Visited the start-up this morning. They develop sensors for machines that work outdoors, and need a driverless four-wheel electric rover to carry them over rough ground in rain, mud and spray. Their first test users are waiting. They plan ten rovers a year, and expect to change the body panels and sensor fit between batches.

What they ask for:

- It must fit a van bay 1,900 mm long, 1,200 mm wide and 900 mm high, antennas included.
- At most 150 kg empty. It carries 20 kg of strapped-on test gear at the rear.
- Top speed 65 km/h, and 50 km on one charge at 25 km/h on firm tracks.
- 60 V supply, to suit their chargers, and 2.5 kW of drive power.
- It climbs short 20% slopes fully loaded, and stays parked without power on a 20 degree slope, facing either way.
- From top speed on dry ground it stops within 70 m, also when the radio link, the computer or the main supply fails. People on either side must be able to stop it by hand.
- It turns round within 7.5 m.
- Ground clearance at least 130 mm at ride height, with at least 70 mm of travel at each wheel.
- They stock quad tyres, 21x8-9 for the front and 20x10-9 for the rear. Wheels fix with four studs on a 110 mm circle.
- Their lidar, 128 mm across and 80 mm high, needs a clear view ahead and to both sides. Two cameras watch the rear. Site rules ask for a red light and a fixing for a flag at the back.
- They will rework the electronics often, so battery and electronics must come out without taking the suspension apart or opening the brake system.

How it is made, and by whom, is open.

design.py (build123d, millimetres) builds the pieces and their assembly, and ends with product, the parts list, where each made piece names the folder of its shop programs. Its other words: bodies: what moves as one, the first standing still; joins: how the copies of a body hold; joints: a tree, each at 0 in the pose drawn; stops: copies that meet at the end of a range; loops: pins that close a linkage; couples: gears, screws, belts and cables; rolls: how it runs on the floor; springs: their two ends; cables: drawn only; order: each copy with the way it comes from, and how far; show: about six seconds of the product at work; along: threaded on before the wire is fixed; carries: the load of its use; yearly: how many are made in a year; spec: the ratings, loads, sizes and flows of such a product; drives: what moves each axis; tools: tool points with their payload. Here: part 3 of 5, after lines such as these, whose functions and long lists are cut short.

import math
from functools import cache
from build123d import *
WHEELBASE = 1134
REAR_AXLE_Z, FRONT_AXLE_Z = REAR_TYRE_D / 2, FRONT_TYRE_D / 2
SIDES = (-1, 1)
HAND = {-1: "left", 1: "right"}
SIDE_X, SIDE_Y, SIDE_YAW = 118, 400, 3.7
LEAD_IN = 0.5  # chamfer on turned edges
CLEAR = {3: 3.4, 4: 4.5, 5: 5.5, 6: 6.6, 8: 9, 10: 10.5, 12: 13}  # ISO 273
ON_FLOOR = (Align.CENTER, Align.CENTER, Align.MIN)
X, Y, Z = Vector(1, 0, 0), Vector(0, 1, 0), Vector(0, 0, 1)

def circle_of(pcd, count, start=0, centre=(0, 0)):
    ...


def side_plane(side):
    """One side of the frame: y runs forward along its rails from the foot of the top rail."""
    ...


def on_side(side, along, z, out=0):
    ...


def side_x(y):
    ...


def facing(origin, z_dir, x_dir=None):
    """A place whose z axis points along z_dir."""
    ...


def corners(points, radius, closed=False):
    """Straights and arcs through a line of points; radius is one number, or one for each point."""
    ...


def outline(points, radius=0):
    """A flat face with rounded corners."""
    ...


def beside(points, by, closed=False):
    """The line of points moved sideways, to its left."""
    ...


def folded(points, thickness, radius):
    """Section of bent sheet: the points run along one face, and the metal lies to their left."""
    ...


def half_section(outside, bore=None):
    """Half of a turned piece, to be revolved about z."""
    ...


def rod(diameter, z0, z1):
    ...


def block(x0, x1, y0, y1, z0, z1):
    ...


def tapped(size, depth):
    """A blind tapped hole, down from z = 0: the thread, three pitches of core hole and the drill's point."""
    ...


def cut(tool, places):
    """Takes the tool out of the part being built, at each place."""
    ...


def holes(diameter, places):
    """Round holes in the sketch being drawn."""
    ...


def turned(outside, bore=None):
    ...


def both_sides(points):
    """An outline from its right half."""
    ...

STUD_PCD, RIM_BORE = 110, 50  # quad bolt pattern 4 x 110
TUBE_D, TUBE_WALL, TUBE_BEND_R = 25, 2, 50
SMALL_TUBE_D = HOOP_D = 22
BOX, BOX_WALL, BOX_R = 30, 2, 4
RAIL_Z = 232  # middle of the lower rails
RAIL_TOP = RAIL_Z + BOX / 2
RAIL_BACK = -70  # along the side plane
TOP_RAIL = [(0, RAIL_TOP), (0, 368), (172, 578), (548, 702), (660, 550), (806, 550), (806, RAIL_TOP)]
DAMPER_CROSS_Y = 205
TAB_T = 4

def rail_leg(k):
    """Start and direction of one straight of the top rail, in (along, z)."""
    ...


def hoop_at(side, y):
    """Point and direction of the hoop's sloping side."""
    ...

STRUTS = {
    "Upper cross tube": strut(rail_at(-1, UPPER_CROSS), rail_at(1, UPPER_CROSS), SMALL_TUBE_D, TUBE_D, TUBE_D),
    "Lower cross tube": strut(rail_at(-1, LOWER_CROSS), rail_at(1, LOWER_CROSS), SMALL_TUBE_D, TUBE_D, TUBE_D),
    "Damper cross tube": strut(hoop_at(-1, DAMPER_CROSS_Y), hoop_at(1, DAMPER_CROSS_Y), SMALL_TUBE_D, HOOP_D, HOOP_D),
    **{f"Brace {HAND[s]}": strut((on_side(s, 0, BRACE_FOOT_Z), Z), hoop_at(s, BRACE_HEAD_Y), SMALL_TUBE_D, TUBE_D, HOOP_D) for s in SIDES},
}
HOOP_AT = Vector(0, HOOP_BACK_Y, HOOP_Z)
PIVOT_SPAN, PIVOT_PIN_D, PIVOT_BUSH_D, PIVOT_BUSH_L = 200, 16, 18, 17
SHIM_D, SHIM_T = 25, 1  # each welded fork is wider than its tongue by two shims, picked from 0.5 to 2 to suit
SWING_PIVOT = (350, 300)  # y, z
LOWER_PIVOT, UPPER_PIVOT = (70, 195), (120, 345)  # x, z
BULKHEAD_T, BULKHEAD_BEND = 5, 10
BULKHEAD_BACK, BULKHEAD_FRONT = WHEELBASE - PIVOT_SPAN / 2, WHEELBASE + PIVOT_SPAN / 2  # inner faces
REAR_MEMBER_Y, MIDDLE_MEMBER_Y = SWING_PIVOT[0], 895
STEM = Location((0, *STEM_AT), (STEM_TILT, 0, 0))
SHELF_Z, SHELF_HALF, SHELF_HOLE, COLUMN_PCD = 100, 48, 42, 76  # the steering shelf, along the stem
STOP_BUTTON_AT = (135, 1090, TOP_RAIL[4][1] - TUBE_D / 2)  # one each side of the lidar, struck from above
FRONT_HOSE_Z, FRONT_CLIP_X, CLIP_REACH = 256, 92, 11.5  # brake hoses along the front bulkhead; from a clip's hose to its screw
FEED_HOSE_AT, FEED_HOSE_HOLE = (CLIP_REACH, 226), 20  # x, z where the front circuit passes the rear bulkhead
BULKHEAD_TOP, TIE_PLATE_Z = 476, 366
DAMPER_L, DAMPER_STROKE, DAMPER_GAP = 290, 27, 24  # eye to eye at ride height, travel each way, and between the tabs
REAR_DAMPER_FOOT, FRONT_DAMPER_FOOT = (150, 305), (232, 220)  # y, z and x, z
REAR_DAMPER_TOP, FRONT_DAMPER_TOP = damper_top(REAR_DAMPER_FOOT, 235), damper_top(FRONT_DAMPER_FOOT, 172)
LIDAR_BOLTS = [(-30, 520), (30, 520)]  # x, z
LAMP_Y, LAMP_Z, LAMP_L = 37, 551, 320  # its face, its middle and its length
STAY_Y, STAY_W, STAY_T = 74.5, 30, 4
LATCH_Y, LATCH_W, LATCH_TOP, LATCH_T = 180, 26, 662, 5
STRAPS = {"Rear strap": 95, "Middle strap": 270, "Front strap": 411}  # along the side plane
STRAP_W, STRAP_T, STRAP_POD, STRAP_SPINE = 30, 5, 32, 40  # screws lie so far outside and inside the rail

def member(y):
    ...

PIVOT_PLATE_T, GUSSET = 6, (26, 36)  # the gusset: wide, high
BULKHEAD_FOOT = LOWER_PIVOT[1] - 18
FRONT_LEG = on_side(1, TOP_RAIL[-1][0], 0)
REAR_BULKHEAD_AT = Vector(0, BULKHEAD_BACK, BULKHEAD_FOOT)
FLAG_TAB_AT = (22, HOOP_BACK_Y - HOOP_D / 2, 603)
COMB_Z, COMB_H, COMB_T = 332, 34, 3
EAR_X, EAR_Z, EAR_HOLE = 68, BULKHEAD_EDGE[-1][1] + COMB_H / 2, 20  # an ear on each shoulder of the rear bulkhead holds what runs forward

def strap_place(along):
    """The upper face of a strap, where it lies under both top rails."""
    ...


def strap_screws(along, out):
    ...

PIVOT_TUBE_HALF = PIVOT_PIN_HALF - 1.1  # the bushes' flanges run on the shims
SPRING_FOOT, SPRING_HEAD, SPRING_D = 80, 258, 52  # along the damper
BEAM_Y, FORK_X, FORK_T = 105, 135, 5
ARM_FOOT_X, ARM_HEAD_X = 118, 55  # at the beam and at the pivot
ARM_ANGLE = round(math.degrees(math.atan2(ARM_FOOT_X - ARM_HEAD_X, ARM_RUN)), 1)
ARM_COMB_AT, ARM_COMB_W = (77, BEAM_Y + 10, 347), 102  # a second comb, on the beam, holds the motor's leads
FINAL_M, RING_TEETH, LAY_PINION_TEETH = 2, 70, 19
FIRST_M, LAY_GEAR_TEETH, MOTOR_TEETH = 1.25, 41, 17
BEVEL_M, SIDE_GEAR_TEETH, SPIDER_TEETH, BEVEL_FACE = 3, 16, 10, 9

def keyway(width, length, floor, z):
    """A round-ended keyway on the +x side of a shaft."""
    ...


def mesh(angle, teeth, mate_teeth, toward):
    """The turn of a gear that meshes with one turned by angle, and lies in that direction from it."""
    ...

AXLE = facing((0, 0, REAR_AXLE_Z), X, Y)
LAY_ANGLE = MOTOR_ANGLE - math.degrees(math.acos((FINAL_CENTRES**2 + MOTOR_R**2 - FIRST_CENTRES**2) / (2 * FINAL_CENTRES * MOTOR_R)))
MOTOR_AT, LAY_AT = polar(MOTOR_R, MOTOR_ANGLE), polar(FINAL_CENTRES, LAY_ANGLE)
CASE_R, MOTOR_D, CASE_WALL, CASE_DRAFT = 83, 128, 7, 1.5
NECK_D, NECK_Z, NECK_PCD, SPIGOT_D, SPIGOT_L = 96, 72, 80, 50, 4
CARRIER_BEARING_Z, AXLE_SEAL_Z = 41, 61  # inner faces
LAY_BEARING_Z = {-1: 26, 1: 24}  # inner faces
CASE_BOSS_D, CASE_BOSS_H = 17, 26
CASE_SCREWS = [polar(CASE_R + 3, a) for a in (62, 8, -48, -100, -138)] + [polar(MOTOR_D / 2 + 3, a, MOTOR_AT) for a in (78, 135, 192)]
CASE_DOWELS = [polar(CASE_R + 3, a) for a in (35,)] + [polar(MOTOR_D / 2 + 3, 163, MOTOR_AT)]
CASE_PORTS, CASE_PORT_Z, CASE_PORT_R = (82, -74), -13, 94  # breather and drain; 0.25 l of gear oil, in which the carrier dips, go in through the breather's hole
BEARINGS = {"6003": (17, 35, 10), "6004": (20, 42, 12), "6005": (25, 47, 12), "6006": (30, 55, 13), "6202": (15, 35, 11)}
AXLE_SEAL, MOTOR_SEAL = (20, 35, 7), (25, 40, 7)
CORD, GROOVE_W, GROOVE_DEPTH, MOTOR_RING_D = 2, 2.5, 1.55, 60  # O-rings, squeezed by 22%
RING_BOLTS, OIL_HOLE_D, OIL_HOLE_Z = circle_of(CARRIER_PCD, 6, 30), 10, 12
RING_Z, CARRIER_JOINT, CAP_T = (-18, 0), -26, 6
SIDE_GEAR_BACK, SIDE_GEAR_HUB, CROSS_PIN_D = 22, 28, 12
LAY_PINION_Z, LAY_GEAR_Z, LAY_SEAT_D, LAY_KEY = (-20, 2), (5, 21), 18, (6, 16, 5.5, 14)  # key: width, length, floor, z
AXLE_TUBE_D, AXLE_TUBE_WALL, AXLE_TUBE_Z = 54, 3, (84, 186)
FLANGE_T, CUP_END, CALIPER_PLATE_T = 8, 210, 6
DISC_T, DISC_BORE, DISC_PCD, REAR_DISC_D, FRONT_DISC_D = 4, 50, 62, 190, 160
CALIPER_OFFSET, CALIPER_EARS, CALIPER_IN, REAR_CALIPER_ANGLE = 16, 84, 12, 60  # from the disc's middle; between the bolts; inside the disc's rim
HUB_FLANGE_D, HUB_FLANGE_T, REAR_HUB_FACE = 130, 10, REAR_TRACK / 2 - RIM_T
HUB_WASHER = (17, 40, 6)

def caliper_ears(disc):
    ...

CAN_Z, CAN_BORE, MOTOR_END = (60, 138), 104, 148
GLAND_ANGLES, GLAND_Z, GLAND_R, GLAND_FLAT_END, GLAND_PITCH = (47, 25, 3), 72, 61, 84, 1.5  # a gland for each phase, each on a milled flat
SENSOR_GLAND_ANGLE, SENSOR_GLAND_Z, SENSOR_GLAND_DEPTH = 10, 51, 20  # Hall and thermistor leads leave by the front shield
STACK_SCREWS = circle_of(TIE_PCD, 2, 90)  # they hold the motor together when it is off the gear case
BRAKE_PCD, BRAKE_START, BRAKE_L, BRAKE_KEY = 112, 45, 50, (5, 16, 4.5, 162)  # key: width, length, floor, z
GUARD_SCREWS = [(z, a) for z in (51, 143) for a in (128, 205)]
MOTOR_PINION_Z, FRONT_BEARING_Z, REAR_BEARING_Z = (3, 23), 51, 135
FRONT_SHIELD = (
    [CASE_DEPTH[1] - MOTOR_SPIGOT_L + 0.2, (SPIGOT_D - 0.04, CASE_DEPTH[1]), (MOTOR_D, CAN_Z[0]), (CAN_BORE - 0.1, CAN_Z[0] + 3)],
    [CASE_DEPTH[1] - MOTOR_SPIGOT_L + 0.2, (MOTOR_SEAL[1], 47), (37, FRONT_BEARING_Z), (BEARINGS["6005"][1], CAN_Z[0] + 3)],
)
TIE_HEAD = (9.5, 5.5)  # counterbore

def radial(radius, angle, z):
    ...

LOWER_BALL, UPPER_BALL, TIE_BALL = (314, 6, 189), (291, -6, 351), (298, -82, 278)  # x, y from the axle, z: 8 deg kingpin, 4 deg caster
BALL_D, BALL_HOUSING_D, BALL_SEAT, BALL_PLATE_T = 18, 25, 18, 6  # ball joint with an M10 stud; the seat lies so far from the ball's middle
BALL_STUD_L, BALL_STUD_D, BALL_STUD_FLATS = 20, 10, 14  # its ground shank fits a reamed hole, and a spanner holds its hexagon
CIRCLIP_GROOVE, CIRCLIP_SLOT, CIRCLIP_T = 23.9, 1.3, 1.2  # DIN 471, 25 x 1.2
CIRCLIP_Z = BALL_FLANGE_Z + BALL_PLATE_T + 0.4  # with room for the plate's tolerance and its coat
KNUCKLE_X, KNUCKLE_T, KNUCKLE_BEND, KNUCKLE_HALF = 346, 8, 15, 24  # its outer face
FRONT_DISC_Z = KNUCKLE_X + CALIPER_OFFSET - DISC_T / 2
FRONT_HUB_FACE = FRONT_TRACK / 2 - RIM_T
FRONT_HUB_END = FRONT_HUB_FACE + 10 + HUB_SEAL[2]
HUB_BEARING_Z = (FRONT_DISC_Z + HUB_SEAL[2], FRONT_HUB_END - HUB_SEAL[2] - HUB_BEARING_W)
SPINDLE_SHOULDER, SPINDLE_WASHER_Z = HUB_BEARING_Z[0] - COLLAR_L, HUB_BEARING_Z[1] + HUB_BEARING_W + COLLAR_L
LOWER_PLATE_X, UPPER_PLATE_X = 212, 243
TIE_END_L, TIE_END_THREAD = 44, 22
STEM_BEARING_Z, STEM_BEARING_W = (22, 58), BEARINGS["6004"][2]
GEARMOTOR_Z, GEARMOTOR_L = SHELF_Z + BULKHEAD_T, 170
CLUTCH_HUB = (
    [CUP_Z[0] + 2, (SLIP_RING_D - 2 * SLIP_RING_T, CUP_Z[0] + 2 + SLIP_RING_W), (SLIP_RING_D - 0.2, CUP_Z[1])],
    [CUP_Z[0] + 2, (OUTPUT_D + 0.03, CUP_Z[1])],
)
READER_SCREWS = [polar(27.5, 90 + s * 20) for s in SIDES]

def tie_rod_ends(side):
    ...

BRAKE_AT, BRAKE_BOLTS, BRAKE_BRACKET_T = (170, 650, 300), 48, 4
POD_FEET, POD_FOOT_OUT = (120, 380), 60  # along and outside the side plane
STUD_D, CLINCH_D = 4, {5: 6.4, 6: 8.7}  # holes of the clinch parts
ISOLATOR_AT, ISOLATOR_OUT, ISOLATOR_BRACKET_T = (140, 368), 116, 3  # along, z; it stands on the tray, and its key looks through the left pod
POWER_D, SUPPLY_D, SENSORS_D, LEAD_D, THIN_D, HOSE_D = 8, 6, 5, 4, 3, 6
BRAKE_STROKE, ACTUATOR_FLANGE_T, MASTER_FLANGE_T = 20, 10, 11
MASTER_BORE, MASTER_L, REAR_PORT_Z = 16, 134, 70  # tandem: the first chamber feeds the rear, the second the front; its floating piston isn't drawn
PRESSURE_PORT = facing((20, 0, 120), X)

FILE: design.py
@cache
def make_master_cylinder():
    with BuildPart() as cylinder:
        revolve(half_section([BRAKE_BRACKET_T, (26, MASTER_L)]), Axis.Z)
        with BuildSketch(Plane.XY.offset(BRAKE_BRACKET_T)):
            SlotCenterToCenter(BRAKE_BOLTS - 8, 26.5)
        extrude(amount=MASTER_FLANGE_T)
        add(facing((0, 0, 76), X) * turned([10, (16, 18), (34, 46), (37, 52)]))  # reservoir, parted inside
        add(PRESSURE_PORT * rod(16, -12, 0))
        cut(rod(10, -10, 0), [PRESSURE_PORT])
        add(rod(MASTER_BORE, 0, 44 + BRAKE_STROKE), mode=Mode.SUBTRACT)
        cut(rod(6, 0, BRAKE_BRACKET_T + MASTER_FLANGE_T), [(s * BRAKE_BOLTS / 2, 0) for s in SIDES])
    return cylinder.part


@cache
def make_master_piston():
    return turned([8, (MASTER_BORE - 0.06, 40)])


@cache
def make_pressure_sensor():
    with BuildPart() as sensor:
        revolve(half_section([-8, (10, 0), (16, 30), (10, 36)]), Axis.Z)
        add(hexagon(17, 0, 8))
    return sensor.part


TEE, REAR_TEE, FRONT_TEE = (32, 20, 14), Pos(0, BEAM_Y, SWING_PIVOT[1] + BOX / 2), facing((0, BULKHEAD_FRONT, FRONT_HOSE_Z), -Y, X)
CLIP_W, CLIP_LEGS_T, CLIP_LOOP_D = 12, 1.8, 10.6


@cache
def make_hose_clip():  # band and rubber lining as one
    with BuildPart() as clip:
        with BuildSketch(Plane.XZ):
            Rectangle(CLIP_REACH + 6, CLIP_LEGS_T, align=Align.MIN)
            with Locations((0, CLIP_LOOP_D / 2)):
                Circle(CLIP_LOOP_D / 2)
                Circle(HOSE_D / 2, mode=Mode.SUBTRACT)
        extrude(amount=CLIP_W / 2, both=True)
        cut(rod(5.3, 0, CLIP_LEGS_T), [(CLIP_REACH, 0)])
    return clip.part


@cache
def make_hose_tee():
    with BuildPart() as tee:
        with BuildSketch():
            RectangleRounded(*TEE[:2], 3)
            holes(6, [(0, 0)])
        extrude(amount=TEE[2])
    return tee.part


# ---------------------------------------------------------------- Shell, printed in sections and bonded
SHELL_WALL, SHELL_FLANGE, SHELL_SEAT, SPINE_SEAT, SHELL_BOSS_D, SHELL_BORE = 3, 12, 4, 14, 18, 12  # insides
SHELL_HOLE = 6.6  # under an M5 washer: it takes up the welded frame's tolerance
POD_IN, POD_OUT = 16, 122  # from the side plane
POD_CHAMFER, POD_BLEND = 48, 30
# Outline of a pod as (along the side plane, z), anticlockwise; its front clears the tyre by 15 at full lock and bump
POD = [(-16, 194), (440, 210), (640, 514), (566, 704), (168, 572), (-16, 356)]
POD_RADII = [72, 120, 120, 100, 160, 120]
POD_TIERS, POD_LOWER_SEAMS, POD_UPPER_SEAMS = (150, 396, 750), (-50, 312, 700), (-50, 239, 433, 700)  # seams between the sections
POD_SECTIONS = {
    **{f"{end} lower": (POD_LOWER_SEAMS[k:k + 2], POD_TIERS[:2]) for k, end in enumerate(("rear", "front"))},
    **{f"{end} upper": (POD_UPPER_SEAMS[k:k + 2], POD_TIERS[1:]) for k, end in enumerate(("rear", "middle", "front"))},
}
# Flat pegs on the seams' flanges locate the sections while the glue sets: the section with the peg, the one with its slot, (along, z), and its way
PEG_W, PEG_T, PEG_L, PEG_PLAY = 20, 4, 5, 0.6  # the play leaves room for the paint and the printer's scatter
POD_PEGS = [
    *[("front lower", "rear lower", (POD_LOWER_SEAMS[1], z), -Y) for z in (280, 370)],
    *[("middle upper", "rear upper", (POD_UPPER_SEAMS[1], z), -Y) for z in (420, 510)],
    *[("front upper", "middle upper", (POD_UPPER_SEAMS[2], z), -Y) for z in (420, 580)],
    *[(f"{upper} upper", f"{lower} lower", (along, POD_TIERS[1]), -Z) for upper, lower, along in (("middle", "rear", 274), ("middle", "front", 390), ("front", "front", 466))],
]
SPINE_PEGS = 40  # x
CAMERA_AT, CAMERA_OUT, CAMERA, WEDGE = (434, 551), 24, 22, (44, 40, 95)  # along, z; outside the pod; size; wide, high, long
CAMERA_CABLE = (33, 9)  # so far along the wedge, through a hole of this size
WEDGE_SCREWS, INSERT = (52, 72), (3, 4, 6)  # along the wedge, from inside the pod into brass inserts
CAMERA_DEPTH, CAMERA_SCREW = 18, (9, 5)  # its pocket; its screw: along the wedge, and how deep the head is sunk
ISOLATOR_WINDOW = 36
SPINE_CROWN, SPINE_ARCH, SPINE_GAP = 16, 220, 1.5  # above the rails' middle; radius across; to the rails
SPINE_WIDEST = 530  # behind this y it passes through the hoop
SPINE_PANELS = {"Rear spine": (52, 203), "Middle spine": (231, 398), "Front spine": (398, 582)}  # along the side plane
ANTENNAS = {"Rear antenna": (872, 700, 72), "Front antenna": (906, 711, 88)}  # y, z of the foot, length
ANTENNA_PAD = 14


@cache
def pod_body(inset):
    """The right pod as a solid, so far inside its skin. x runs outward from the side plane."""
    start = POD_IN - (inset > 0)
    with BuildPart() as pod:
        extrude(Plane.YZ.offset(start) * outline(beside(POD, inset, True), [r - inset for r in POD_RADII]), POD_OUT - inset - start, dir=X)
        chamfer(pod.edges().group_by(Axis.X)[-1], POD_CHAMFER - inset * (2 - math.sqrt(2)))
        fillet([e for e in pod.edges() if e.bounding_box().size.X < 0.01 and e.center().X > POD_IN + 1], POD_BLEND - inset)
    return pod.part


def peg():
    with BuildPart() as tongue:
        with BuildSketch(Plane.XY.offset(-1)):
            SlotOverall(PEG_W, PEG_T)
        extrude(amount=PEG_L + 1)
        chamfer(tongue.edges().group_by(Axis.Z)[-1], LEAD_IN)
    return tongue.part


def peg_hole():
    with BuildPart() as slot:
        with BuildSketch(Plane.XY.offset(-1)):
            SlotOverall(PEG_W + PEG_PLAY, PEG_T + PEG_PLAY)
        extrude(amount=PEG_L + 2)
    return slot.part


def in_pod(place):
    return side_plane(1).inverse() * place


@cache
def pod_section(name):
    """A section of the right pod, with a flange at each seam and its screw seats."""
    (y0, y1), (z0, z1) = POD_SECTIONS[name]
    if "upper" in name:
        seats, wider = [in_pod(strap_place(a) * Pos(*strap_screws(a, STRAP_POD)[1])) for a in STRAPS.values() if y0 < a < y1], 0
    else:
        seats, wider = [facing((POD_FOOT_OUT, a, RAIL_TOP), -Z) for a in POD_FEET if y0 < a < y1], 3
    with BuildPart() as room:
        add(pod_body(SHELL_WALL))
        add(block(0, 150, y0 + SHELL_WALL, y1 - SHELL_WALL, z0 + SHELL_WALL, z1 - SHELL_WALL), mode=Mode.INTERSECT)
        add(pod_body(SHELL_FLANGE))
        cut(rod(SHELL_BOSS_D + wider, 0, 70), seats)
    with BuildPart() as section:
        add(pod_body(0))
        add(block(0, 150, y0, y1, z0, z1), mode=Mode.INTERSECT)
        add(room.part, mode=Mode.SUBTRACT)
        cut(rod(SHELL_HOLE, -1, 70) + rod(SHELL_BORE + wider, SHELL_SEAT, 70), seats)
        for has_peg, has_hole, at, way in POD_PEGS:
            place = facing((POD_OUT - (SHELL_WALL + SHELL_FLANGE) / 2, *at), way, X.cross(way))
            if name == has_peg:
                add(place * peg())
            if name == has_hole:
                cut(peg_hole(), [place])
        if name == "front upper":
            cut(rod(CAMERA_CABLE[1], -5, 1), [facing((POD_OUT, CAMERA_AT[0] + CAMERA_CABLE[0], CAMERA_AT[1]), X)])
            cut(rod(CLEAR[3], -5, 1), [facing((POD_OUT, CAMERA_AT[0] + y, CAMERA_AT[1]), X) for y in WEDGE_SCREWS])
    return section.part


def left_section(name):
    with BuildPart() as section:
        add(pod_section(name))
        if name == "rear lower":
            cut(rod(ISOLATOR_WINDOW, -5, 1), [facing((POD_OUT, *ISOLATOR_AT), X)])
        mirror(about=Plane.YZ, mode=Mode.REPLACE)
    return section.part


def make_pod_rear_lower_left():
    return left_section("rear lower")


def make_pod_front_lower_left():
    return left_section("front lower")


def make_pod_rear_upper_left():
    return left_section("rear upper")


def make_pod_middle_upper_left():
    return left_section("middle upper")


def make_pod_front_upper_left():
    return left_section("front upper")


def make_pod_rear_lower_right():
    return pod_section("rear lower")


def make_pod_front_lower_right():
    return pod_section("front lower")


def make_pod_rear_upper_right():
    return pod_section("rear upper")


def make_pod_middle_upper_right():
    return pod_section("middle upper")


def make_pod_front_upper_right():
    return pod_section("front upper")


def spine_body(start, end, inset):
    """An arch swept along the top rails between two stations, and trimmed to lie between them."""
    def station(along):
        a, way = rail_leg(sum(along > p[0] for p in TOP_RAIL[2:4]) + 1)
        return along, a.Y + (along - a.X) * way.Y / way.X

    line = [station(start), *(p for p in TOP_RAIL[2:4] if start < p[0] < end), station(end)]
    path = corners([(0, *tuple(on_side(1, *p))[1:]) for p in line], TUBE_BEND_R)
    if inset:
        path = path.trim(inset / path.length, 1 - inset / path.length)
    up = X.cross(path % 0)
    with BuildSketch(Plane(path @ 0, x_dir=X, z_dir=X.cross(up))) as arch:
        with Locations((0, SPINE_CROWN - SPINE_ARCH)):
            Circle(SPINE_ARCH - inset)
        with Locations((0, -TUBE_D / 2 - (inset > 0))):
            Rectangle(2 * SIDE_X - 20, 50, align=(Align.CENTER, Align.MIN), mode=Mode.INTERSECT)
    plan = [(side_x(max(y, SPINE_WIDEST)) - TUBE_D / 2 - SPINE_GAP - inset, y) for y in (SIDE_Y, SPINE_WIDEST, WHEELBASE)]
    with BuildPart() as body:
        sweep(arch.sketch, path)
        extrude(outline(both_sides(plan)), 800, mode=Mode.INTERSECT)
    return body.part


def spine_pegs():
    """Where the front panel's pegs enter the middle one."""
    seam = strap_place(SPINE_PANELS["Front spine"][0])
    return [seam * facing((s * SPINE_PEGS, 0, TUBE_D / 2 - 2), -Y, X) for s in SIDES]


def spine(name, strap_name):
    start, end = SPINE_PANELS[name]
    seats = [strap_place(STRAPS[strap_name]) * Pos(*p) for p in strap_screws(STRAPS[strap_name], -STRAP_SPINE)]
    pads = [(0, y, z) for y, z, _ in ANTENNAS.values() if start < y - SIDE_Y < end]
    with BuildPart() as room:
        add(spine_body(start, end, SHELL_WALL))
        cut(rod(SHELL_BOSS_D, -2, 40), seats)
    with BuildPart() as panel:
        add(spine_body(start, end, 0))
        add(room.part, mode=Mode.SUBTRACT)
        cut(rod(SHELL_HOLE, -1, 40) + rod(SHELL_BORE, SPINE_SEAT, 40), seats)
        if name == "Front spine":
            add([place * peg() for place in spine_pegs()])
        if name == "Middle spine":
            cut(peg_hole(), spine_pegs())
        for p in pads:
            add(Pos(*p) * rod(18, -ANTENNA_PAD - 8, 0))
            cut(rod(CLEAR[6], -30, 0) + hexagon(HEX[6][0] + 0.4, -30, -ANTENNA_PAD), [p])  # the pocket holds the nut
    return panel.part


def make_rear_spine():
    return spine("Rear spine", "Rear strap")


def make_middle_spine():
    return spine("Middle spine", "Middle strap")


def make_front_spine():
    return spine("Front spine", "Front strap")


@cache
def make_camera_wedge():
    wide, high, long = WEDGE
    with BuildPart() as wedge:
        extrude(outline([(0, 0), (wide, 0), (wide, 34), (6, long), (0, long)], [0, 2, 10, 2, 0]), high / 2, both=True)
        add(block(CAMERA_OUT - CAMERA / 2, CAMERA_OUT + CAMERA / 2 + 0.6, 0, CAMERA_DEPTH, -CAMERA / 2 - 0.3, CAMERA / 2 + 0.3), mode=Mode.SUBTRACT)
        add(block(0, CAMERA_OUT + 8, CAMERA_DEPTH, CAMERA_CABLE[0] + 8, -8, 8), mode=Mode.SUBTRACT)
        cut(rod(CLEAR[3], 0, CAMERA_OUT) + rod(6.5, 0, CAMERA_SCREW[1]), [facing((0, CAMERA_SCREW[0], 0), X)])
        cut(rod(INSERT[1], 0, INSERT[2] + 2), [facing((0, y, 0), X) for y in WEDGE_SCREWS])
    return wedge.part


@cache
def make_camera():
    with BuildPart() as camera:
        Box(CAMERA, CAMERA, 20, align=ON_FLOOR)
        with Locations((0, 0, 20)):
            Box(CAMERA - 6, CAMERA - 6, 4, mode=Mode.SUBTRACT)
            Cylinder(5, 6)
        cut(rod(3, -5, 0), [facing((-CAMERA / 2, 0, CAMERA_DEPTH - CAMERA_SCREW[0]), -X)])
    return camera.part


def antenna(length):
    return turned([-ANTENNA_PAD - 7, (6, 0), (11, 14), (9, 6, length - 3), (6, 3, length)])


@cache
def make_rear_antenna():
    return antenna(ANTENNAS["Rear antenna"][2])


@cache
def make_front_antenna():
    return antenna(ANTENNAS["Front antenna"][2])


@cache
def make_isolator():
    with BuildPart() as switch:
        revolve(half_section([-38, (44, -ISOLATOR_BRACKET_T), (22, 8)]), Axis.Z)
        add(block(-10, 10, -3, 3, 8, 23))  # its key
    return switch.part


@cache
def make_panel_nut():
    with BuildPart() as nut:
        add(hexagon(28, 0, 6))
        Hole(11)
    return nut.part


@cache
def make_stop_button():
    with BuildPart() as button:
        revolve(half_section([-47, (21, -13), (22, 0), (29.5, 11), (18, 20), (40, 32), (40, 26, 39)]), Axis.Z)
    return button.part


@cache
def make_charge_socket():  # with its cap on
    return turned([-30, (20, -13), (22, 0), (30, 3), (26, 12), (28, 20)])


# ---------------------------------------------------------------- Lidar and light bar
LIDAR_Y, LIDAR_Z, LIDAR_D, LIDAR_H, LIDAR_PCD = 1086, 610, 128, 80, 90
LIDAR_BRACKET_T, LIDAR_BRACKET_Y = 4, WHEELBASE + DAMPER_GAP / 2 + TAB_T
LAMP_H, LAMP_DEPTH, LENS, LAMPS, LAMP_THREAD = 42, 58, (282, 23, 4), 10, 16
BEZEL_SCREWS = [(38.5 * (k - 3.5), s * 16.5) for k in range(8) for s in SIDES]


@cache
def make_lidar_bracket():
    front = LIDAR_BRACKET_Y - LIDAR_Y
    with BuildPart() as bracket:
        line = [(-46, -LIDAR_BRACKET_T), (front, -LIDAR_BRACKET_T), (front, LIDAR_BOLTS[0][1] - LIDAR_Z - 14)]
        extrude(Plane.YZ * folded(line, LIDAR_BRACKET_T, LIDAR_BRACKET_T + 1), 48, both=True)
        cut(rod(CLEAR[5], -LIDAR_BRACKET_T, 0), circle_of(LIDAR_PCD, 4, 45))
        cut(rod(CLEAR[6], 0, LIDAR_BRACKET_T), [facing((x, front, z - LIDAR_Z), Y) for x, z in LIDAR_BOLTS])
    return bracket.part


@cache
def make_lidar():
    with BuildPart() as lidar:
        revolve(half_section([0, (LIDAR_D, 22), (LIDAR_D - 3, LIDAR_H - 14), (LIDAR_D, LIDAR_H - 4), (LIDAR_D, LIDAR_D - 8, LIDAR_H)]), Axis.Z)
        cut(tapped(5, 10), [facing((*p, 0), -Z) for p in circle_of(LIDAR_PCD, 4, 45)])
    return lidar.part


@cache
def make_light_bar():
    """Its face lies on z = 0 and looks along +z."""
    half = LAMP_H / 2
    with BuildPart() as bar:
        section = outline([(-half, 0), (-half, -LAMP_DEPTH + 14), (-half + 10, -LAMP_DEPTH), (half - 10, -LAMP_DEPTH), (half, -LAMP_DEPTH + 14), (half, 0)], 2)
        extrude(Plane.YZ * section, LAMP_L / 2, both=True)
        add([block(14 - LAMP_L / 2, LAMP_L / 2 - 14, y - 1.5, y + 1.5, -LAMP_DEPTH, 10 - LAMP_DEPTH) for y in (-6, 0, 6)], mode=Mode.SUBTRACT)  # cooling ribs
        extrude(outline(both_sides([(LENS[0] / 2, -LENS[1] / 2), (LENS[0] / 2, LENS[1] / 2)]), 4), -LENS[2], mode=Mode.SUBTRACT)
        cut(rod(3, -8, 0), BEZEL_SCREWS)
        cut(rod(6, -LAMP_THREAD, 0), [facing((s * LAMP_L / 2, 0, LAMP_Y - STAY_Y), X * s) for s in SIDES])
    return bar.part


@cache
def make_light_lens():
    with BuildPart() as lens:
        with BuildSketch():
            RectangleRounded(*LENS[:2], 4)
        extrude(amount=-LENS[2])
        with GridLocations(LENS[0] / LAMPS, 0, LAMPS, 1):
            Cone(10, 5, 2, align=ON_FLOOR)
    return lens.part


# ---------------------------------------------------------------- Standard parts
HEX = {4: (7, 2.8, 3.2, 5), 5: (8, 3.5, 4.7, 6.2), 6: (10, 4, 5.2, 7), 8: (13, 5.3, 6.8, 9.2), 10: (16, 6.4, 8.4, 11.4), 12: (18, 7.5, 10.8, 14.4), 16: (24, 10, 14.8, 19.6)}  # across flats, head, nut, lock nut
CAP_HEAD = {3: (5.5, 2.5), 4: (7, 3), 5: (8.5, 4), 6: (10, 5)}  # diameter, key


def hexagon(flats, z0, z1):
    return Solid.extrude(Pos(0, 0, z0) * outline(circle_of(flats / math.cos(math.pi / 6), 6)), Z * (z1 - z0))


@cache
def hex_bolt(size, length):
    with BuildPart() as bolt:
        revolve(half_section([-length, (size - 1.2, size, 0.6 - length), (size, 0)]), Axis.Z)
        add(hexagon(HEX[size][0], 0, HEX[size][1]))
    return bolt.part


@cache
def cap_screw(size, length):
    with BuildPart() as screw:
        revolve(half_section([-length, (size * 0.8, size, size / 8 - length), (size, 0), (CAP_HEAD[size][0], size)]), Axis.Z)
        add(hexagon(CAP_HEAD[size][1], size * 0.45, size), mode=Mode.SUBTRACT)
    return screw.part


@cache
def lock_nut(size):
    flats, _, high, top = HEX[size]
    with BuildPart() as nut:
        add(hexagon(flats, 0, high))
        with Locations((0, 0, high)):
            Cone(flats * 0.47, flats * 0.4, top - high, align=ON_FLOOR)
        Hole(size / 2)
    return nut.part


@cache
def thin_nut(size):
    with BuildPart() as nut:
        add(hexagon(HEX[size][0], 0, {6: 3, 10: 5}[size]))
        Hole(size / 2)
    return nut.part


@cache
def ring(bore, outside, high):
    with BuildPart() as made:
        Cylinder(outside / 2, high, align=ON_FLOOR)
        Hole(bore / 2)
    return made.part


def inner_ring(name):
    bore, outside, width = BEARINGS[name]
    return turned([0, (bore + 0.32 * (outside - bore), width)], [0, (bore, width)])


def outer_ring(name):
    bore, outside, width = BEARINGS[name]
    return turned([0, (outside, width)], [0, (bore + 0.32 * (outside - bore) + 0.4, width)])


def shaft_seal(shaft, outside, width):
    with BuildPart() as seal:
        r, out = shaft / 2, outside / 2 + 0.1  # its rubber skin is 0.2 over the bore
        revolve(Plane.XZ * outline([(r + 1.5, 0), (out, 0), (out, width), (out - 2, width), (out - 2, 2), (r + 2.4, 2), (r + 2.4, width - 0.5), (r + 1.5, width - 0.5), (r, width * 0.72), (r, width * 0.6)]), Axis.Z)
    return seal.part


def clinch_nut(size):
    body, high = {5: (8.7, 2), 6: (11, 4)}[size]
    with BuildPart() as nut:
        add([rod(CLINCH_D[size], -0.9, 0), rod(body, 0, high)])
        Hole(size / 2)
    return nut.part


def grommet(hole, bore, flange, panel=COMB_T):
    """Its panel lies from z = 0 down."""
    with BuildPart() as made:
        add([rod(flange, 0, 2), rod(flange, -panel - 2, -panel)])
        fillet(made.edges(), 0.8)
        add(rod(hole, -panel, 0))
        Hole(bore / 2)
    return made.part


def parallel_key(width, length):
    with BuildPart() as key:
        add(keyway(width, length, 0, 0))
    return key.part


def make_circlip():
    inner, back, lug, lug_w, gap, eye = CIRCLIP_GROOVE / 2, 3, 4.4, 4, 4.2, 2  # DIN 471
    eyes = [(s * (gap + lug_w) / 2, -math.sqrt((inner + lug - eye) ** 2 - ((gap + lug_w) / 2) ** 2)) for s in SIDES]
    with BuildPart() as clip:
        with BuildSketch():
            with Locations((0, 0.2 * back)):
                Circle(inner + 0.8 * back)  # it thins toward its lugs
            Rectangle(gap + 2 * lug_w, inner + lug, align=(Align.CENTER, Align.MAX))
            Circle(inner + lug, mode=Mode.INTERSECT)
            Circle(inner, mode=Mode.SUBTRACT)
            Rectangle(gap, inner + 2 * lug, align=(Align.CENTER, Align.MAX), mode=Mode.SUBTRACT)
            holes(eye, eyes)
        extrude(amount=CIRCLIP_T)
    return clip.part


def cable_gland(size):
    bore, flats, neck, cap, high = {12: (7, 15, 12, 16.7, 22), 16: (10, 19, 15.2, 21.2, 25)}[size]
    with BuildPart() as gland:
        revolve(half_section([-8, (size, 0), (neck, 5.5), (cap, high - 5), (cap, neck, high)]), Axis.Z)
        add(hexagon(flats, 0, 3.5))
        Hole(bore / 2)
    return gland.part


def make_gland_nut():
    with BuildPart() as nut:
        add(hexagon(15, 0, 3))
        Hole(6)
    return nut.part


# ================================================================ Where each copy lies, what it moves with, and when it is fitted
# Screws and studs in tapped holes are set with thread locker, and the motor's two spigots with sealant; neither is drawn
PLACES, BODIES, JOINS, ORDER = {}, {"frame": []}, [], []


def put(piece, body, *places):
    """Adds copies of a piece to a body, and gives their names."""
    names = []
    for place in places:
        PLACES.setdefault(piece, []).append(place)
        names.append(f"{piece}-{len(PLACES[piece])}")
    BODIES.setdefault(body, []).extend(names)
    return names


def place_of(name):
    piece, _, number = name.rpartition("-")
    return PLACES[piece][int(number) - 1]


def axis_of(place, way=Z):
    return (place * Pos(way)).position - place.position


def join(kind, these, those):
    JOINS.extend([a, b, kind] for a in these for b in those)


def fit(names, way, travel=60):
    """The step that brings copies in from that way."""
    return [{"put": list(names), "from": [round(v, 5) for v in Vector(way).normalized()], "travel": travel}]

def lead(names, *moves):
    """The step that brings a copy in by several moves, listed from its place outward."""
    return [{"put": list(names), "path": [[round(v, 3) for v in move] for move in moves]}]


def drive(names, travel=40, way=1, singly=False):
    """Steps for screws, nuts and the like, which come in along their own z."""
    if singly:
        return [step for name in names for step in drive([name], travel, way)]
    sets = {}
    for name in names:
        sets.setdefault(tuple(round(v, 4) + 0 for v in axis_of(place_of(name)) * way), []).append(name)
    return [step for direction, together in sets.items() for step in fit(together, direction, travel)]


def first(names):
    return [{"put": list(names)}]


def group(name, steps):
    ORDER.append({"group": name, "steps": steps})
    return ["@" + name]


def bearing(name, inner_body, outer_body, place):
    return put(f"Bearing {name} inner", inner_body, place) + put(f"Bearing {name} outer", outer_body, place)


def at_each(place, points, z, flip=False):
    return [place * Location((x, y, z), (180 * flip, 0, 0)) for x, y in points]


def across(x, y, z):
    """A flat piece that stands along the vehicle: its x runs forward, its y up, its thickness to the right."""
    return facing((x, y, z), X, Y)


def athwart(x, y, z):
    """A flat piece that stands across the vehicle: its y runs up, its thickness to the rear."""
    return facing((x, y, z), -Y, X)


def turned_over(side, x, y, z, thickness=0):
    """A level piece for the right side, which lies upside down on the left."""
    return Location((side * x, y, z + thickness * (side < 0)), (0, 180 * (side < 0), 0))


def tab_pair(half=DAMPER_GAP / 2, thickness=TAB_T):
    return -half - thickness, half


# ---------------------------------------------------------------- Frame (MIG welded, then powder coated)
rear_bulkhead = put("Rear bulkhead", "frame", Pos(REAR_BULKHEAD_AT))
front_bulkhead = put("Front bulkhead", "frame", athwart(0, BULKHEAD_FRONT + BULKHEAD_T, BULKHEAD_FOOT))
lower_rails = [put(f"Lower rail {HAND[s]}", "frame", side_plane(s) * facing((0, RAIL_BACK, RAIL_Z), Y, -X))[0] for s in SIDES]
members = [put(name, "frame", across(-member(y)[0] / 2, y, RAIL_Z))[0] for name, y in (("Rear member", REAR_MEMBER_Y), ("Middle member", MIDDLE_MEMBER_Y))]
top_rails = put("Top rail", "frame", *[side_plane(s) * Pos(0, 0, RAIL_TOP) for s in SIDES])
upper_cross, lower_cross, damper_cross, *braces = [put(name, "frame", place)[0] for name, (place, *_) in STRUTS.items()]
hoop = put("Seat hoop", "frame", Pos(HOOP_AT))
pivot_plates = put("Pivot plate", "frame", *[across(x, *SWING_PIVOT) for x in tab_pair(PIVOT_SPAN / 2, PIVOT_PLATE_T)])
gussets = put("Pivot gusset", "frame", *[facing((s * (PIVOT_SPAN / 2 + PIVOT_PLATE_T), SWING_PIVOT[0] + s * TAB_T / 2, RAIL_TOP), Y * -s, X * s) for s in SIDES])
stop_tabs = put("Stop tab", "frame", *[turned_over(s, *STOP_BUTTON_AT[:2], STOP_BUTTON_AT[2] - TAB_T, TAB_T) for s in SIDES])
steering_stop = put("Steering stop", "frame", STEM)
tower_plates = put("Tower plate", "frame", *[athwart(0, WHEELBASE - y, FRONT_DAMPER_TOP[1]) for y in tab_pair()])
to_cross_tube = hoop_at(1, DAMPER_CROSS_Y)[0] - Vector(hoop_at(1, DAMPER_CROSS_Y)[0].X, *REAR_DAMPER_TOP)
top_tabs = put("Top damper tab", "frame", *[facing((x, *REAR_DAMPER_TOP), X, to_cross_tube) for x in tab_pair()])
tie_plate = put("Tie plate", "frame", Pos(0, FRONT_LEG.Y, TIE_PLATE_Z))
COMB_AT = athwart(0, SIDE_Y + COMB_T / 2, COMB_Z)
comb = put("Cable comb", "frame", COMB_AT)
ears = put("Cable ear", "frame", *[athwart(s * EAR_X, BULKHEAD_BACK - 1, EAR_Z) for s in SIDES])
latch_bridge = put("Latch bridge", "frame", Pos(0, LATCH_Y, LATCH_TOP))
flag_tab = put("Flag tab", "frame", athwart(*FLAG_TAB_AT))
stays = put("Lamp stay", "frame", *[Location((s * LAMP_L / 2, STAY_Y, LAMP_Z), (0, 0, 180 * (s < 0))) for s in SIDES])
straps = [put(name, "frame", strap_place(along) * Pos(0, 0, -STRAP_T))[0] for name, along in STRAPS.items()]
join("weld", lower_rails, rear_bulkhead + front_bulkhead + members)
join("weld", top_rails, [upper_cross, lower_cross] + hoop + tower_plates + straps + tie_plate + comb)
join("weld", front_bulkhead, rear_bulkhead + tie_plate + steering_stop)
join("weld", rear_bulkhead, ears)
join("weld", hoop, [damper_cross] + braces + latch_bridge + flag_tab + stays)
join("weld", [damper_cross], top_tabs)
join("weld", members[:1], pivot_plates)
for k in (0, 1):
    join("weld", [top_rails[k]], [lower_rails[k], braces[k], pivot_plates[k], stop_tabs[k]])
    join("weld", [gussets[k]], [lower_rails[k], pivot_plates[k]])
seat = group("seat hoop", first(hoop) + fit([damper_cross], Y + Z * (hoop_at(1, 0)[1].Z / hoop_at(1, 0)[1].Y), 360) + fit(top_tabs, -to_cross_tube))
ORDER += first(rear_bulkhead)
for rail, s in zip(lower_rails, SIDES):
    ORDER += fit([rail], -axis_of(side_plane(s), Y), 260)
ORDER += fit(members, Z) + fit(pivot_plates, Z) + fit(gussets, Z) + fit(top_rails[:1], -X) + fit([upper_cross, lower_cross], X, 100) + fit(top_rails[1:], X)
ORDER += fit(tie_plate, Y) + fit(front_bulkhead, Y) + lead(steering_stop, -Y * 50, X * 250) + fit(comb, Y) + fit(ears, -Y) + fit(stop_tabs, -Z)
ORDER += drive(braces, 60) + fit(seat, (0, -0.44, 0.9), 120) + fit(latch_bridge + stays, Z) + fit(flag_tab, -Y) + fit(straps, X, 320)
ORDER += lead(tower_plates, -Z * 20, X * 400)
rail_plugs = put("Rail plug", "frame", *[side_plane(s) * athwart(0, RAIL_BACK, RAIL_Z) for s in SIDES])
for rail, rail_plug in zip(lower_rails, rail_plugs):
    join("press", [rail], [rail_plug])
ORDER += drive(rail_plugs, 20)


def pivot(body, place, tube):
    """Bushes and pin of one pivot, and the steps that push them into its tube."""
    ends = [place * facing(Z * s * PIVOT_TUBE_HALF, Z * s) for s in SIDES]
    bushes, pin = put("Pivot bush", body, *ends), put("Pivot pin", "frame", place)
    join("press", tube, bushes)
    return drive(bushes, 25) + drive(pin, PIVOT_SPAN + 10)


def shims(body, place, half, way):
    """The step that slides in a shim at each side of a fork, whose inner faces lie so far from its middle."""
    return fit(put("Shim washer", body, *[place * Pos(0, 0, z) for z in tab_pair(half - SHIM_T, SHIM_T)]), way, 30)


def pivot_bolts(place, thickness, way):
    return shims("frame", place, PIVOT_SPAN / 2, way) + drive(put("Bolt M10x25", "frame", *[place * facing(Z * s * (PIVOT_SPAN / 2 + thickness), Z * s) for s in SIDES]), 30)


def hose_tee(body, place, screw, wall):
    return drive(put("Hose tee", body, place)) + drive(put(screw, body, *at_each(place, [(0, 0)], -wall, True)), 50)


def hose_clip(place, screw, wall):
    at = [(CLIP_REACH, 0)]
    return drive(put("Hose clip", "frame", place)) + drive(put(screw, "frame", *at_each(place, at, -wall, True)), 50) + drive(put("Lock nut M5", "frame", *at_each(place, at, CLIP_LEGS_T)), 15)


def coil_over(name, spring_piece, arm, foot, top, pin, open_side):
    """A damper with its spring and eye bushes, built aside, and the steps for its two bolts."""
    place = facing(foot, Vector(top) - Vector(foot), pin)
    unit_parts = put("Damper body", name, place) + put("Damper rod", name + " rod", place)
    coil = put(spring_piece, "frame", place * Pos(0, 0, SPRING_FOOT))
    collar, lock_ring = (put(piece, name, place * Pos(0, 0, SPRING_FOOT)) for piece in ("Spring collar", "Collar lock ring"))
    bushes, bolts = [], []
    for body, half, eye_part, eye in zip((arm, "frame"), (name, name + " rod"), unit_parts, (facing(foot, pin), facing(top, pin))):
        bush = put("Damper bush", half, eye)
        join("press", [eye_part], bush)
        bushes += fit(bush + put("Damper sleeve", body, eye), pin, 25)
        nut, head = (at_each(eye, [(0, 0)], s * (DAMPER_GAP / 2 + TAB_T), s < 0) for s in SIDES)
        bolts.append(shims(body, eye, DAMPER_GAP / 2, open_side) + drive(put("Bolt M10x45", body, *head), 50) + drive(put("Lock nut M10", body, *nut), 15))
    DAMPERS[name] = dict(arm=arm, foot=foot, top=top, pin=pin, place=place, parts=unit_parts, coil=coil[0])
    return group(name, first(unit_parts) + drive(coil, 280, -1) + drive(collar, 110, -1) + drive(lock_ring, 90, -1) + bushes), bolts


DAMPERS = {}
FEED_CLIP = Location((CLIP_REACH, MIDDLE_MEMBER_Y, RAIL_TOP), (0, 0, 180))
FRONT_CLIPS = {s: facing((s * FRONT_CLIP_X, BULKHEAD_FRONT, FRONT_HOSE_Z), -Y, Z) for s in SIDES}
hose_grommet = put("Hose grommet", "frame", facing((FEED_HOSE_AT[0], BULKHEAD_BACK, FEED_HOSE_AT[1]), Y))
join("snap", rear_bulkhead, hose_grommet)
ORDER += hose_tee("frame", FRONT_TEE, "Screw M6x16", BULKHEAD_T) + drive(hose_grommet, 20) + hose_clip(FEED_CLIP, "Screw M5x12", BOX_WALL)
for place in FRONT_CLIPS.values():
    ORDER += hose_clip(place, "Screw M5x16", BULKHEAD_T)

# ---------------------------------------------------------------- Steering column
column = put("Steering column", "frame", STEM)
stem = put("Steering stem", "stem", STEM)
stem_bearings = [bearing("6004", "stem", "frame", STEM * Pos(0, 0, z)) for z in STEM_BEARING_Z]
UP_STEM = axis_of(STEM)
drop_arm = put("Drop arm", "stem", STEM)
join("press", column, [rings[1] for rings in stem_bearings])
join("press", stem, drop_arm)
clutch_hub, slip_ring = put("Clutch hub", "stem", STEM), put("Tolerance ring", "stem", STEM * Pos(0, 0, CLUTCH_HUB[0][0]))
join("press", clutch_hub + stem, slip_ring)
clutch = group("clutch", first(clutch_hub) + fit(slip_ring, -UP_STEM))
clutch_stem = group("stem with clutch", first(stem) + fit(clutch, UP_STEM))
steering = group(
    "steering column",
    first(column) + fit(stem_bearings[1], UP_STEM) + fit(put("Stem spacer", "stem", STEM), -UP_STEM) + fit(stem_bearings[0], -UP_STEM) + fit(clutch_stem, UP_STEM, 120)
    + fit(put("Encoder ring", "stem", STEM) + put("Encoder reader", "frame", STEM * Pos(0, 0, STEM_BEARING_Z[0])), -UP_STEM)
    + drive(put("Screw M3x16", "frame", *at_each(STEM, READER_SCREWS, STEM_BEARING_Z[0] - 10, True)))
    + fit(drop_arm, -UP_STEM)
    + drive(put("Washer M12", "stem", *at_each(STEM, [(0, 0)], 0, True))) + drive(put("Lock nut M12", "stem", *at_each(STEM, [(0, 0)], -2.5, True))),
)
gearmotor = put("Steering gearmotor", "frame", STEM * Pos(0, 0, GEARMOTOR_Z)) + put("Gearmotor output", "stem", STEM * Pos(0, 0, GEARMOTOR_Z))
ORDER += lead(steering, -UP_STEM * 26, -Y * 10, X * 250) + fit(gearmotor, UP_STEM, 360)
ORDER += drive(put("Screw M6x25", "frame", *at_each(STEM, circle_of(COLUMN_PCD, 4, 45), GEARMOTOR_Z + 8)), 30)


# ---------------------------------------------------------------- Front suspension
def ball_joint(housing, stud, housing_body, stud_body, at, stud_way, shank=None):
    """Its two parts, and the step for the nut beyond the plate that its stud passes."""
    lean = stud_way if shank is None else stud_way - shank * stud_way.dot(shank)
    parts = put(housing, housing_body, facing(at, lean, shank)) + put(stud, stud_body, facing(at, stud_way))
    return parts, drive(put("Lock nut M10", stud_body, facing(at + stud_way * (BALL_SEAT + KNUCKLE_T), stud_way)), 13)


def ball_at(side, ball):
    return Vector(side * ball[0], WHEELBASE + ball[1], ball[2])


def front_axis(side):
    return facing((0, WHEELBASE, FRONT_AXLE_Z), X * side, Y)


def caliper(piece, body, place, disc_d, disc_z, plate_t, bolt):
    """Steps for a caliper, which slides over its disc, and for its two bolts, which fill the threads of its ears."""
    middle = disc_z + DISC_T / 2
    part = put(piece, body, place * Pos(disc_d / 2, 0, middle))
    return fit(part, axis_of(place, X)) + drive(put(bolt, body, *at_each(place, caliper_ears(disc_d), middle - CALIPER_OFFSET - plate_t, True)), 22)


def wheel_studs(body, place, face):
    return drive(put("Bolt M10x30", body, *at_each(place, circle_of(STUD_PCD, 4), face - HUB_FLANGE_T, True)), 32)


def wheel_nut(body, place, z):
    return drive(put("Washer M16", body, place * Pos(0, 0, z))) + drive(put("Lock nut M16", body, place * Pos(0, 0, z + HUB_WASHER[2])))


def disc_bolts(body, place, z, piece):
    return drive(put(piece, body, *at_each(place, circle_of(DISC_PCD, 4), z, True)), 20)


for s in SIDES:
    lower, upper, knuckle_body, rod_body, wheel = (f"{HAND[s]} {part}" for part in ("lower arm", "upper arm", "knuckle", "tie rod", "front wheel"))
    arms = {}
    for body, level, (x, z), ball, plate_x, way in ((lower, "Lower", LOWER_PIVOT, LOWER_BALL, LOWER_PLATE_X, 1), (upper, "Upper", UPPER_PIVOT, UPPER_BALL, UPPER_PLATE_X, -1)):
        place = facing((s * x, WHEELBASE, z), Y)
        tube, bow = put("Pivot tube", body, place), put(f"{level} wishbone", body, turned_over(s, x, WHEELBASE, z))
        plate_z = z - way * (SMALL_TUBE_D + BALL_PLATE_T) / 2 - BALL_PLATE_T / 2
        ball_seat = put(f"{level} ball plate", body, turned_over(s, plate_x, WHEELBASE, plate_z, BALL_PLATE_T))
        join("weld", bow, tube + ball_seat)
        steps = first(tube) + fit(bow, X * s) + fit(ball_seat, Z * -way)
        if way > 0:
            tabs = put("Arm damper tab", body, *[athwart(s * FRONT_DAMPER_FOOT[0], WHEELBASE - y, FRONT_DAMPER_FOOT[1]) for y in tab_pair()])
            join("weld", ball_seat, tabs)
            steps += fit(tabs, Z)
        joint, nut = ball_joint("Ball joint housing", "Ball joint stud", body, knuckle_body, ball_at(s, ball), Z * way)
        circlip = put("Circlip", body, place_of(joint[0]) * Pos(0, 0, CIRCLIP_Z))
        join("press", ball_seat, joint[:1])
        join("snap", joint[:1], circlip)
        arms[level] = group(body, steps + pivot(body, place, tube) + fit(joint, Z * -way) + drive(circlip, 50)), pivot_bolts(place, BULKHEAD_T, X * s), nut

    inner, outer = tie_rod_ends(s)
    outward = (outer - inner).normalized()
    middle = facing((inner + outer) / 2, outward, Y - outward * outward.Y)
    inner_end, inner_nut = ball_joint("Inner rod end", "Inner rod stud", rod_body, "stem", inner, UP_STEM, outward)
    outer_end, outer_nut = ball_joint("Outer rod end", "Outer rod stud", rod_body, knuckle_body, outer, -Z, -outward)
    jam_nuts = [put(nut, rod_body, middle * facing(Z * k * ((outer - inner).length / 2 - TIE_END_L - 5), Z * k, X))[0] for k, nut in zip(SIDES, ("Left-hand nut M10", "Thin nut M10"))]
    track_rod = group(rod_body, first(put("Tie rod", rod_body, middle)) + drive(jam_nuts) + fit(inner_end, -outward) + fit(outer_end, outward))

    damper, damper_bolts = coil_over(f"{HAND[s]} damper", "Front spring", lower, *[Vector(s * x, WHEELBASE, z) for x, z in (FRONT_DAMPER_FOOT, FRONT_DAMPER_TOP)], Y, X * s)

    upright = put(f"Knuckle {HAND[s]}", knuckle_body, Pos(s * KNUCKLE_X, WHEELBASE, FRONT_AXLE_Z))
    spindle = put("Spindle", knuckle_body, front_axis(s))
    steering_arm = put("Steering arm", knuckle_body, turned_over(s, KNUCKLE_X, WHEELBASE, TIE_BALL[2] - BALL_SEAT - KNUCKLE_T, KNUCKLE_T))
    join("weld", upright, spindle + steering_arm)
    knuckle = group(knuckle_body, first(upright) + fit(spindle, X * s) + fit(steering_arm, X * -s, 90))

    axis, out = front_axis(s), X * s
    bare_hub = put("Front hub", wheel, axis)
    hub_bearings = [bearing("6004", knuckle_body, wheel, axis * Pos(0, 0, z)) for z in HUB_BEARING_Z]
    hub_seals = put("Hub seal", wheel, axis * Pos(0, 0, FRONT_DISC_Z), *at_each(axis, [(0, 0)], FRONT_HUB_END, True))
    collars = put("Seal collar", knuckle_body, axis * Pos(0, 0, SPINDLE_SHOULDER), *at_each(axis, [(0, 0)], SPINDLE_WASHER_Z, True))
    join("press", bare_hub, [rings[1] for rings in hub_bearings] + hub_seals)
    hub = group(
        f"{HAND[s]} front hub",
        first(bare_hub) + fit(hub_bearings[0], -out) + fit(put("Bearing spacer", knuckle_body, axis), out, 70) + fit(hub_bearings[1], out) + drive(hub_seals, 20, -1) + drive(collars, 20, -1)
        + wheel_studs(wheel, axis, FRONT_HUB_FACE) + fit(put("Front disc", wheel, axis * Pos(0, 0, FRONT_DISC_Z)), -out) + disc_bolts(wheel, axis, FRONT_DISC_Z, "Bolt M6x16"),
    )
    ORDER += lead(track_rod, -UP_STEM * (BALL_STUD_L + 1), out * 25, UP_STEM * 14, outward * 360) + inner_nut
    ORDER += fit(arms["Upper"][0], out, 120) + arms["Upper"][1] + fit(damper, -axis_of(DAMPERS[f"{HAND[s]} damper"]["place"]), 260) + damper_bolts[1]
    ORDER += fit(knuckle, -Z, 90) + arms["Upper"][2] + outer_nut + fit(arms["Lower"][0], -Z, 70) + arms["Lower"][1] + arms["Lower"][2] + damper_bolts[0]
    ORDER += fit(hub, out, 120) + wheel_nut(knuckle_body, axis, SPINDLE_WASHER_Z) + caliper("Caliper", knuckle_body, axis, FRONT_DISC_D, FRONT_DISC_Z, KNUCKLE_T, "Bolt M8x20")

# ---------------------------------------------------------------- Swing arm
SWING = "swing arm"
beam = put("Swing beam", SWING, across(-FORK_X, BEAM_Y, SWING_PIVOT[1]))
swing_tubes = put("Swing tube", SWING, *[turned_over(s, ARM_FOOT_X, BEAM_Y + BOX / 2, SWING_PIVOT[1]) * Rot(0, 0, ARM_ANGLE) * facing((0, 0, 0), Y, X) for s in SIDES])
swing_axis = across(0, *SWING_PIVOT)
swing_pivot = put("Pivot tube", SWING, swing_axis)
forks = put("Fork plate", SWING, *[AXLE * Pos(0, 0, z) for z in tab_pair(FORK_X, FORK_T)])
swing_tabs = put("Swing damper tab", SWING, *[across(x, *REAR_DAMPER_FOOT) for x in tab_pair()])
arm_comb = put("Arm comb", SWING, athwart(*ARM_COMB_AT))
join("weld", beam, swing_tubes + forks + swing_tabs + arm_comb)
join("weld", swing_pivot, swing_tubes)
swing_arm = group(
    SWING,
    first(beam) + fit(swing_tabs, Y) + fit(swing_tubes, Y) + fit(swing_pivot, Y) + fit(forks[:1], -X) + fit(forks[1:], X) + fit(arm_comb, Z)
    + pivot(SWING, swing_axis, swing_pivot) + hose_tee(SWING, REAR_TEE, "Screw M6x12", BOX_WALL),
)
rear_damper, damper_bolts = coil_over("rear damper", "Rear spring", SWING, Vector(0, *REAR_DAMPER_FOOT), Vector(0, *REAR_DAMPER_TOP), X, Y)
ORDER += fit(rear_damper, -axis_of(DAMPERS["rear damper"]["place"]), 120) + damper_bolts[1] + lead(swing_arm, -Y * 40, -Z * 200) + pivot_bolts(swing_axis, PIVOT_PLATE_T, -Y) + damper_bolts[0]


# ---------------------------------------------------------------- Rear axle
def axle_end(side):
    """The right half of the axle, or the left, which is the right one turned over."""
    return AXLE * Rot(180 * (side < 0), 0, 0)


REAR_WHEELS = {s: f"{HAND[s]} rear wheel" for s in SIDES}
LAY_TURN = mesh(0, RING_TEETH, LAY_PINION_TEETH, LAY_ANGLE)
MOTOR_TURN = mesh(LAY_TURN, LAY_GEAR_TEETH, MOTOR_TEETH, math.degrees(math.atan2(MOTOR_AT[1] - LAY_AT[1], MOTOR_AT[0] - LAY_AT[0])))
LAY, MOTOR = AXLE * Location(LAY_AT, LAY_TURN), AXLE * Pos(*MOTOR_AT)
ROTOR = MOTOR * Rot(0, 0, MOTOR_TURN)

side_gears = {s: put("Side gear", REAR_WHEELS[s], axle_end(s)) for s in SIDES}
spiders = [put("Spider gear", name, AXLE * facing((0, 0, 0), X * s, Z) * Rot(0, 0, 180 / SPIDER_TEETH))[0] for s, name in zip(SIDES, ("rear spider", "front spider"))]
side_washers = {s: put("Side gear washer", "carrier", axle_end(s) * Pos(0, 0, SIDE_GEAR_BACK)) for s in SIDES}
spider_washers = [  # each slides round behind its spider
    {**fit(put("Spider washer", "carrier", AXLE * facing((0, 0, 0), X * s, Z)), -X, 30)[0], "turn": {"at": list(AXLE.position), "axis": list(Z), "angle": s * 90}} for s in SIDES
]
carrier_bearings = {s: bearing("6006", "carrier", SWING, axle_end(s) * Pos(0, 0, CARRIER_BEARING_Z)) for s in SIDES}
differential = group(
    "differential",
    first(put("Carrier", "carrier", AXLE)) + fit(side_washers[1], -X, 70) + fit(side_gears[1], -X, 70) + fit(spiders, -X, 50) + spider_washers
    + fit(put("Cross pin", "carrier", AXLE * facing((0, 0, 0), X)), Y, 90) + fit(side_gears[-1], -X) + fit(side_washers[-1], -X)
    + fit(put("Carrier cap", "carrier", AXLE), -X) + fit(put("Ring gear", "carrier", AXLE), X, 80)
    + drive(put("Bolt M8x45", "carrier", *at_each(AXLE, RING_BOLTS, CARRIER_JOINT - CAP_T, True)), 50)
    + drive(put("Lock nut M8", "carrier", *at_each(AXLE, RING_BOLTS, RING_Z[1])))
    + fit(carrier_bearings[-1], -X) + fit(carrier_bearings[1], X),
)
lay_shaft = group(
    "lay shaft",
    first(put("Lay shaft", "lay shaft", LAY)) + fit(put("Key 6x16", "lay shaft", LAY * Pos(LAY_KEY[2], 0, LAY_KEY[3])), axis_of(LAY, X), 10) + fit(put("Lay gear", "lay shaft", LAY), X)
    + fit(put("Shim ring", "lay shaft", LAY * Pos(0, 0, LAY_BEARING_Z[1] - 1)), X) + fit(bearing("6202", "lay shaft", SWING, LAY * Pos(0, 0, LAY_BEARING_Z[1])), X),
)
case_left, case_right = put("Gear case left", SWING, AXLE), put("Gear case right", SWING, AXLE)
dowels = put("Dowel", SWING, *at_each(AXLE, CASE_DOWELS, -8))
join("press", case_left, dowels)
port_faces = [AXLE * radial(CASE_PORT_R, a, CASE_PORT_Z) for a in CASE_PORTS]
ports = [face * Pos(0, 0, 1) for face in port_faces]
axle_steps = (
    first(case_left) + fit(dowels, X) + fit(bearing("6202", "lay shaft", SWING, LAY * Pos(0, 0, -LAY_BEARING_Z[-1] - BEARINGS["6202"][2])), X)
    + fit(differential, X, 70) + fit(lay_shaft, X, 100) + fit(put("Case O-ring", SWING, AXLE * Pos(0, 0, -GROOVE_DEPTH / 2)), X, 70) + fit(case_right, X, 70)
    + drive(put("Screw M6x40", SWING, *at_each(AXLE, CASE_SCREWS, -CASE_BOSS_H, True)), 50) + drive(put("Sealing ring", SWING, *port_faces)) + drive(put("Breather", SWING, ports[0])) + drive(put("Drain plug", SWING, ports[1]))
)
for s, case in zip(SIDES, (case_left, case_right)):
    end = axle_end(s)
    seal = put("Axle seal", SWING, *at_each(end, [(0, 0)], AXLE_SEAL_Z + AXLE_SEAL[2], True))
    join("press", case, seal)
    tube = put("Axle tube", SWING, end * Pos(0, 0, AXLE_TUBE_Z[0]))
    flange, cup = put("Tube flange", SWING, end), put("Bearing cup", SWING, end * Rot(0, 0, s * REAR_CALIPER_ANGLE))
    axle_plate = put("Axle plate", SWING, AXLE * Pos(0, 0, tab_pair(FORK_X + FORK_T + SHIM_T, FORK_T)[s > 0]))
    join("weld", tube, flange + cup + axle_plate)
    housing = group(f"{HAND[s]} axle tube", first(tube) + fit(axle_plate, X * s) + fit(flange, X * -s) + fit(cup, X * s))
    axle_steps += fit(seal, X * s) + fit(housing, X * s) + drive(put("Bolt M6x20", SWING, *at_each(end, circle_of(NECK_PCD, 6, 30), NECK_Z + FLANGE_T)), 22, singly=True)

# The motor is built and run on the bench, from its front shield outward
front_shield, motor_seal = put("Front shield", SWING, MOTOR), put("Motor seal", SWING, *at_each(MOTOR, [(0, 0)], FRONT_SHIELD[1][1][1], True))
motor_shaft, rotor = put("Motor shaft", "rotor", ROTOR), put("Rotor", "rotor", ROTOR)
can, stator = put("Motor can", SWING, MOTOR), put("Stator", SWING, MOTOR)
PHASE_GLANDS, SENSOR_GLAND = [MOTOR * radial(GLAND_R, a, GLAND_Z) for a in GLAND_ANGLES], MOTOR * radial(GLAND_R, SENSOR_GLAND_ANGLE, SENSOR_GLAND_Z)
join("press", front_shield, motor_seal)
join("glue", motor_shaft, rotor)
join("press", can, stator)
wound_can = group("wound can", first(can) + fit(stator, X, 110))
motor = group(
    "motor",
    first(front_shield) + fit(motor_seal, -X) + fit(bearing("6005", "rotor", SWING, MOTOR * Pos(0, 0, FRONT_BEARING_Z)), X) + fit(motor_shaft, X, 80) + fit(rotor, X, 100)
    + fit(wound_can, X, 120) + fit(bearing("6003", "rotor", SWING, MOTOR * Pos(0, 0, REAR_BEARING_Z)), X) + fit(put("Rear shield", SWING, MOTOR), X)
    + drive(put("Screw M5x100", SWING, *at_each(MOTOR, STACK_SCREWS, MOTOR_END - TIE_HEAD[1])), 105)
    + fit(put("Key 5x16", "rotor", ROTOR * Pos(BRAKE_KEY[2], 0, BRAKE_KEY[3])), axis_of(ROTOR, X), 10) + drive(put("Cable gland", SWING, *PHASE_GLANDS)) + drive(put("Small gland", SWING, SENSOR_GLAND)),
)
guard_spacers = put("Guard spacer", SWING, *[MOTOR * radial(MOTOR_D / 2, a, z) for z, a in GUARD_SCREWS])
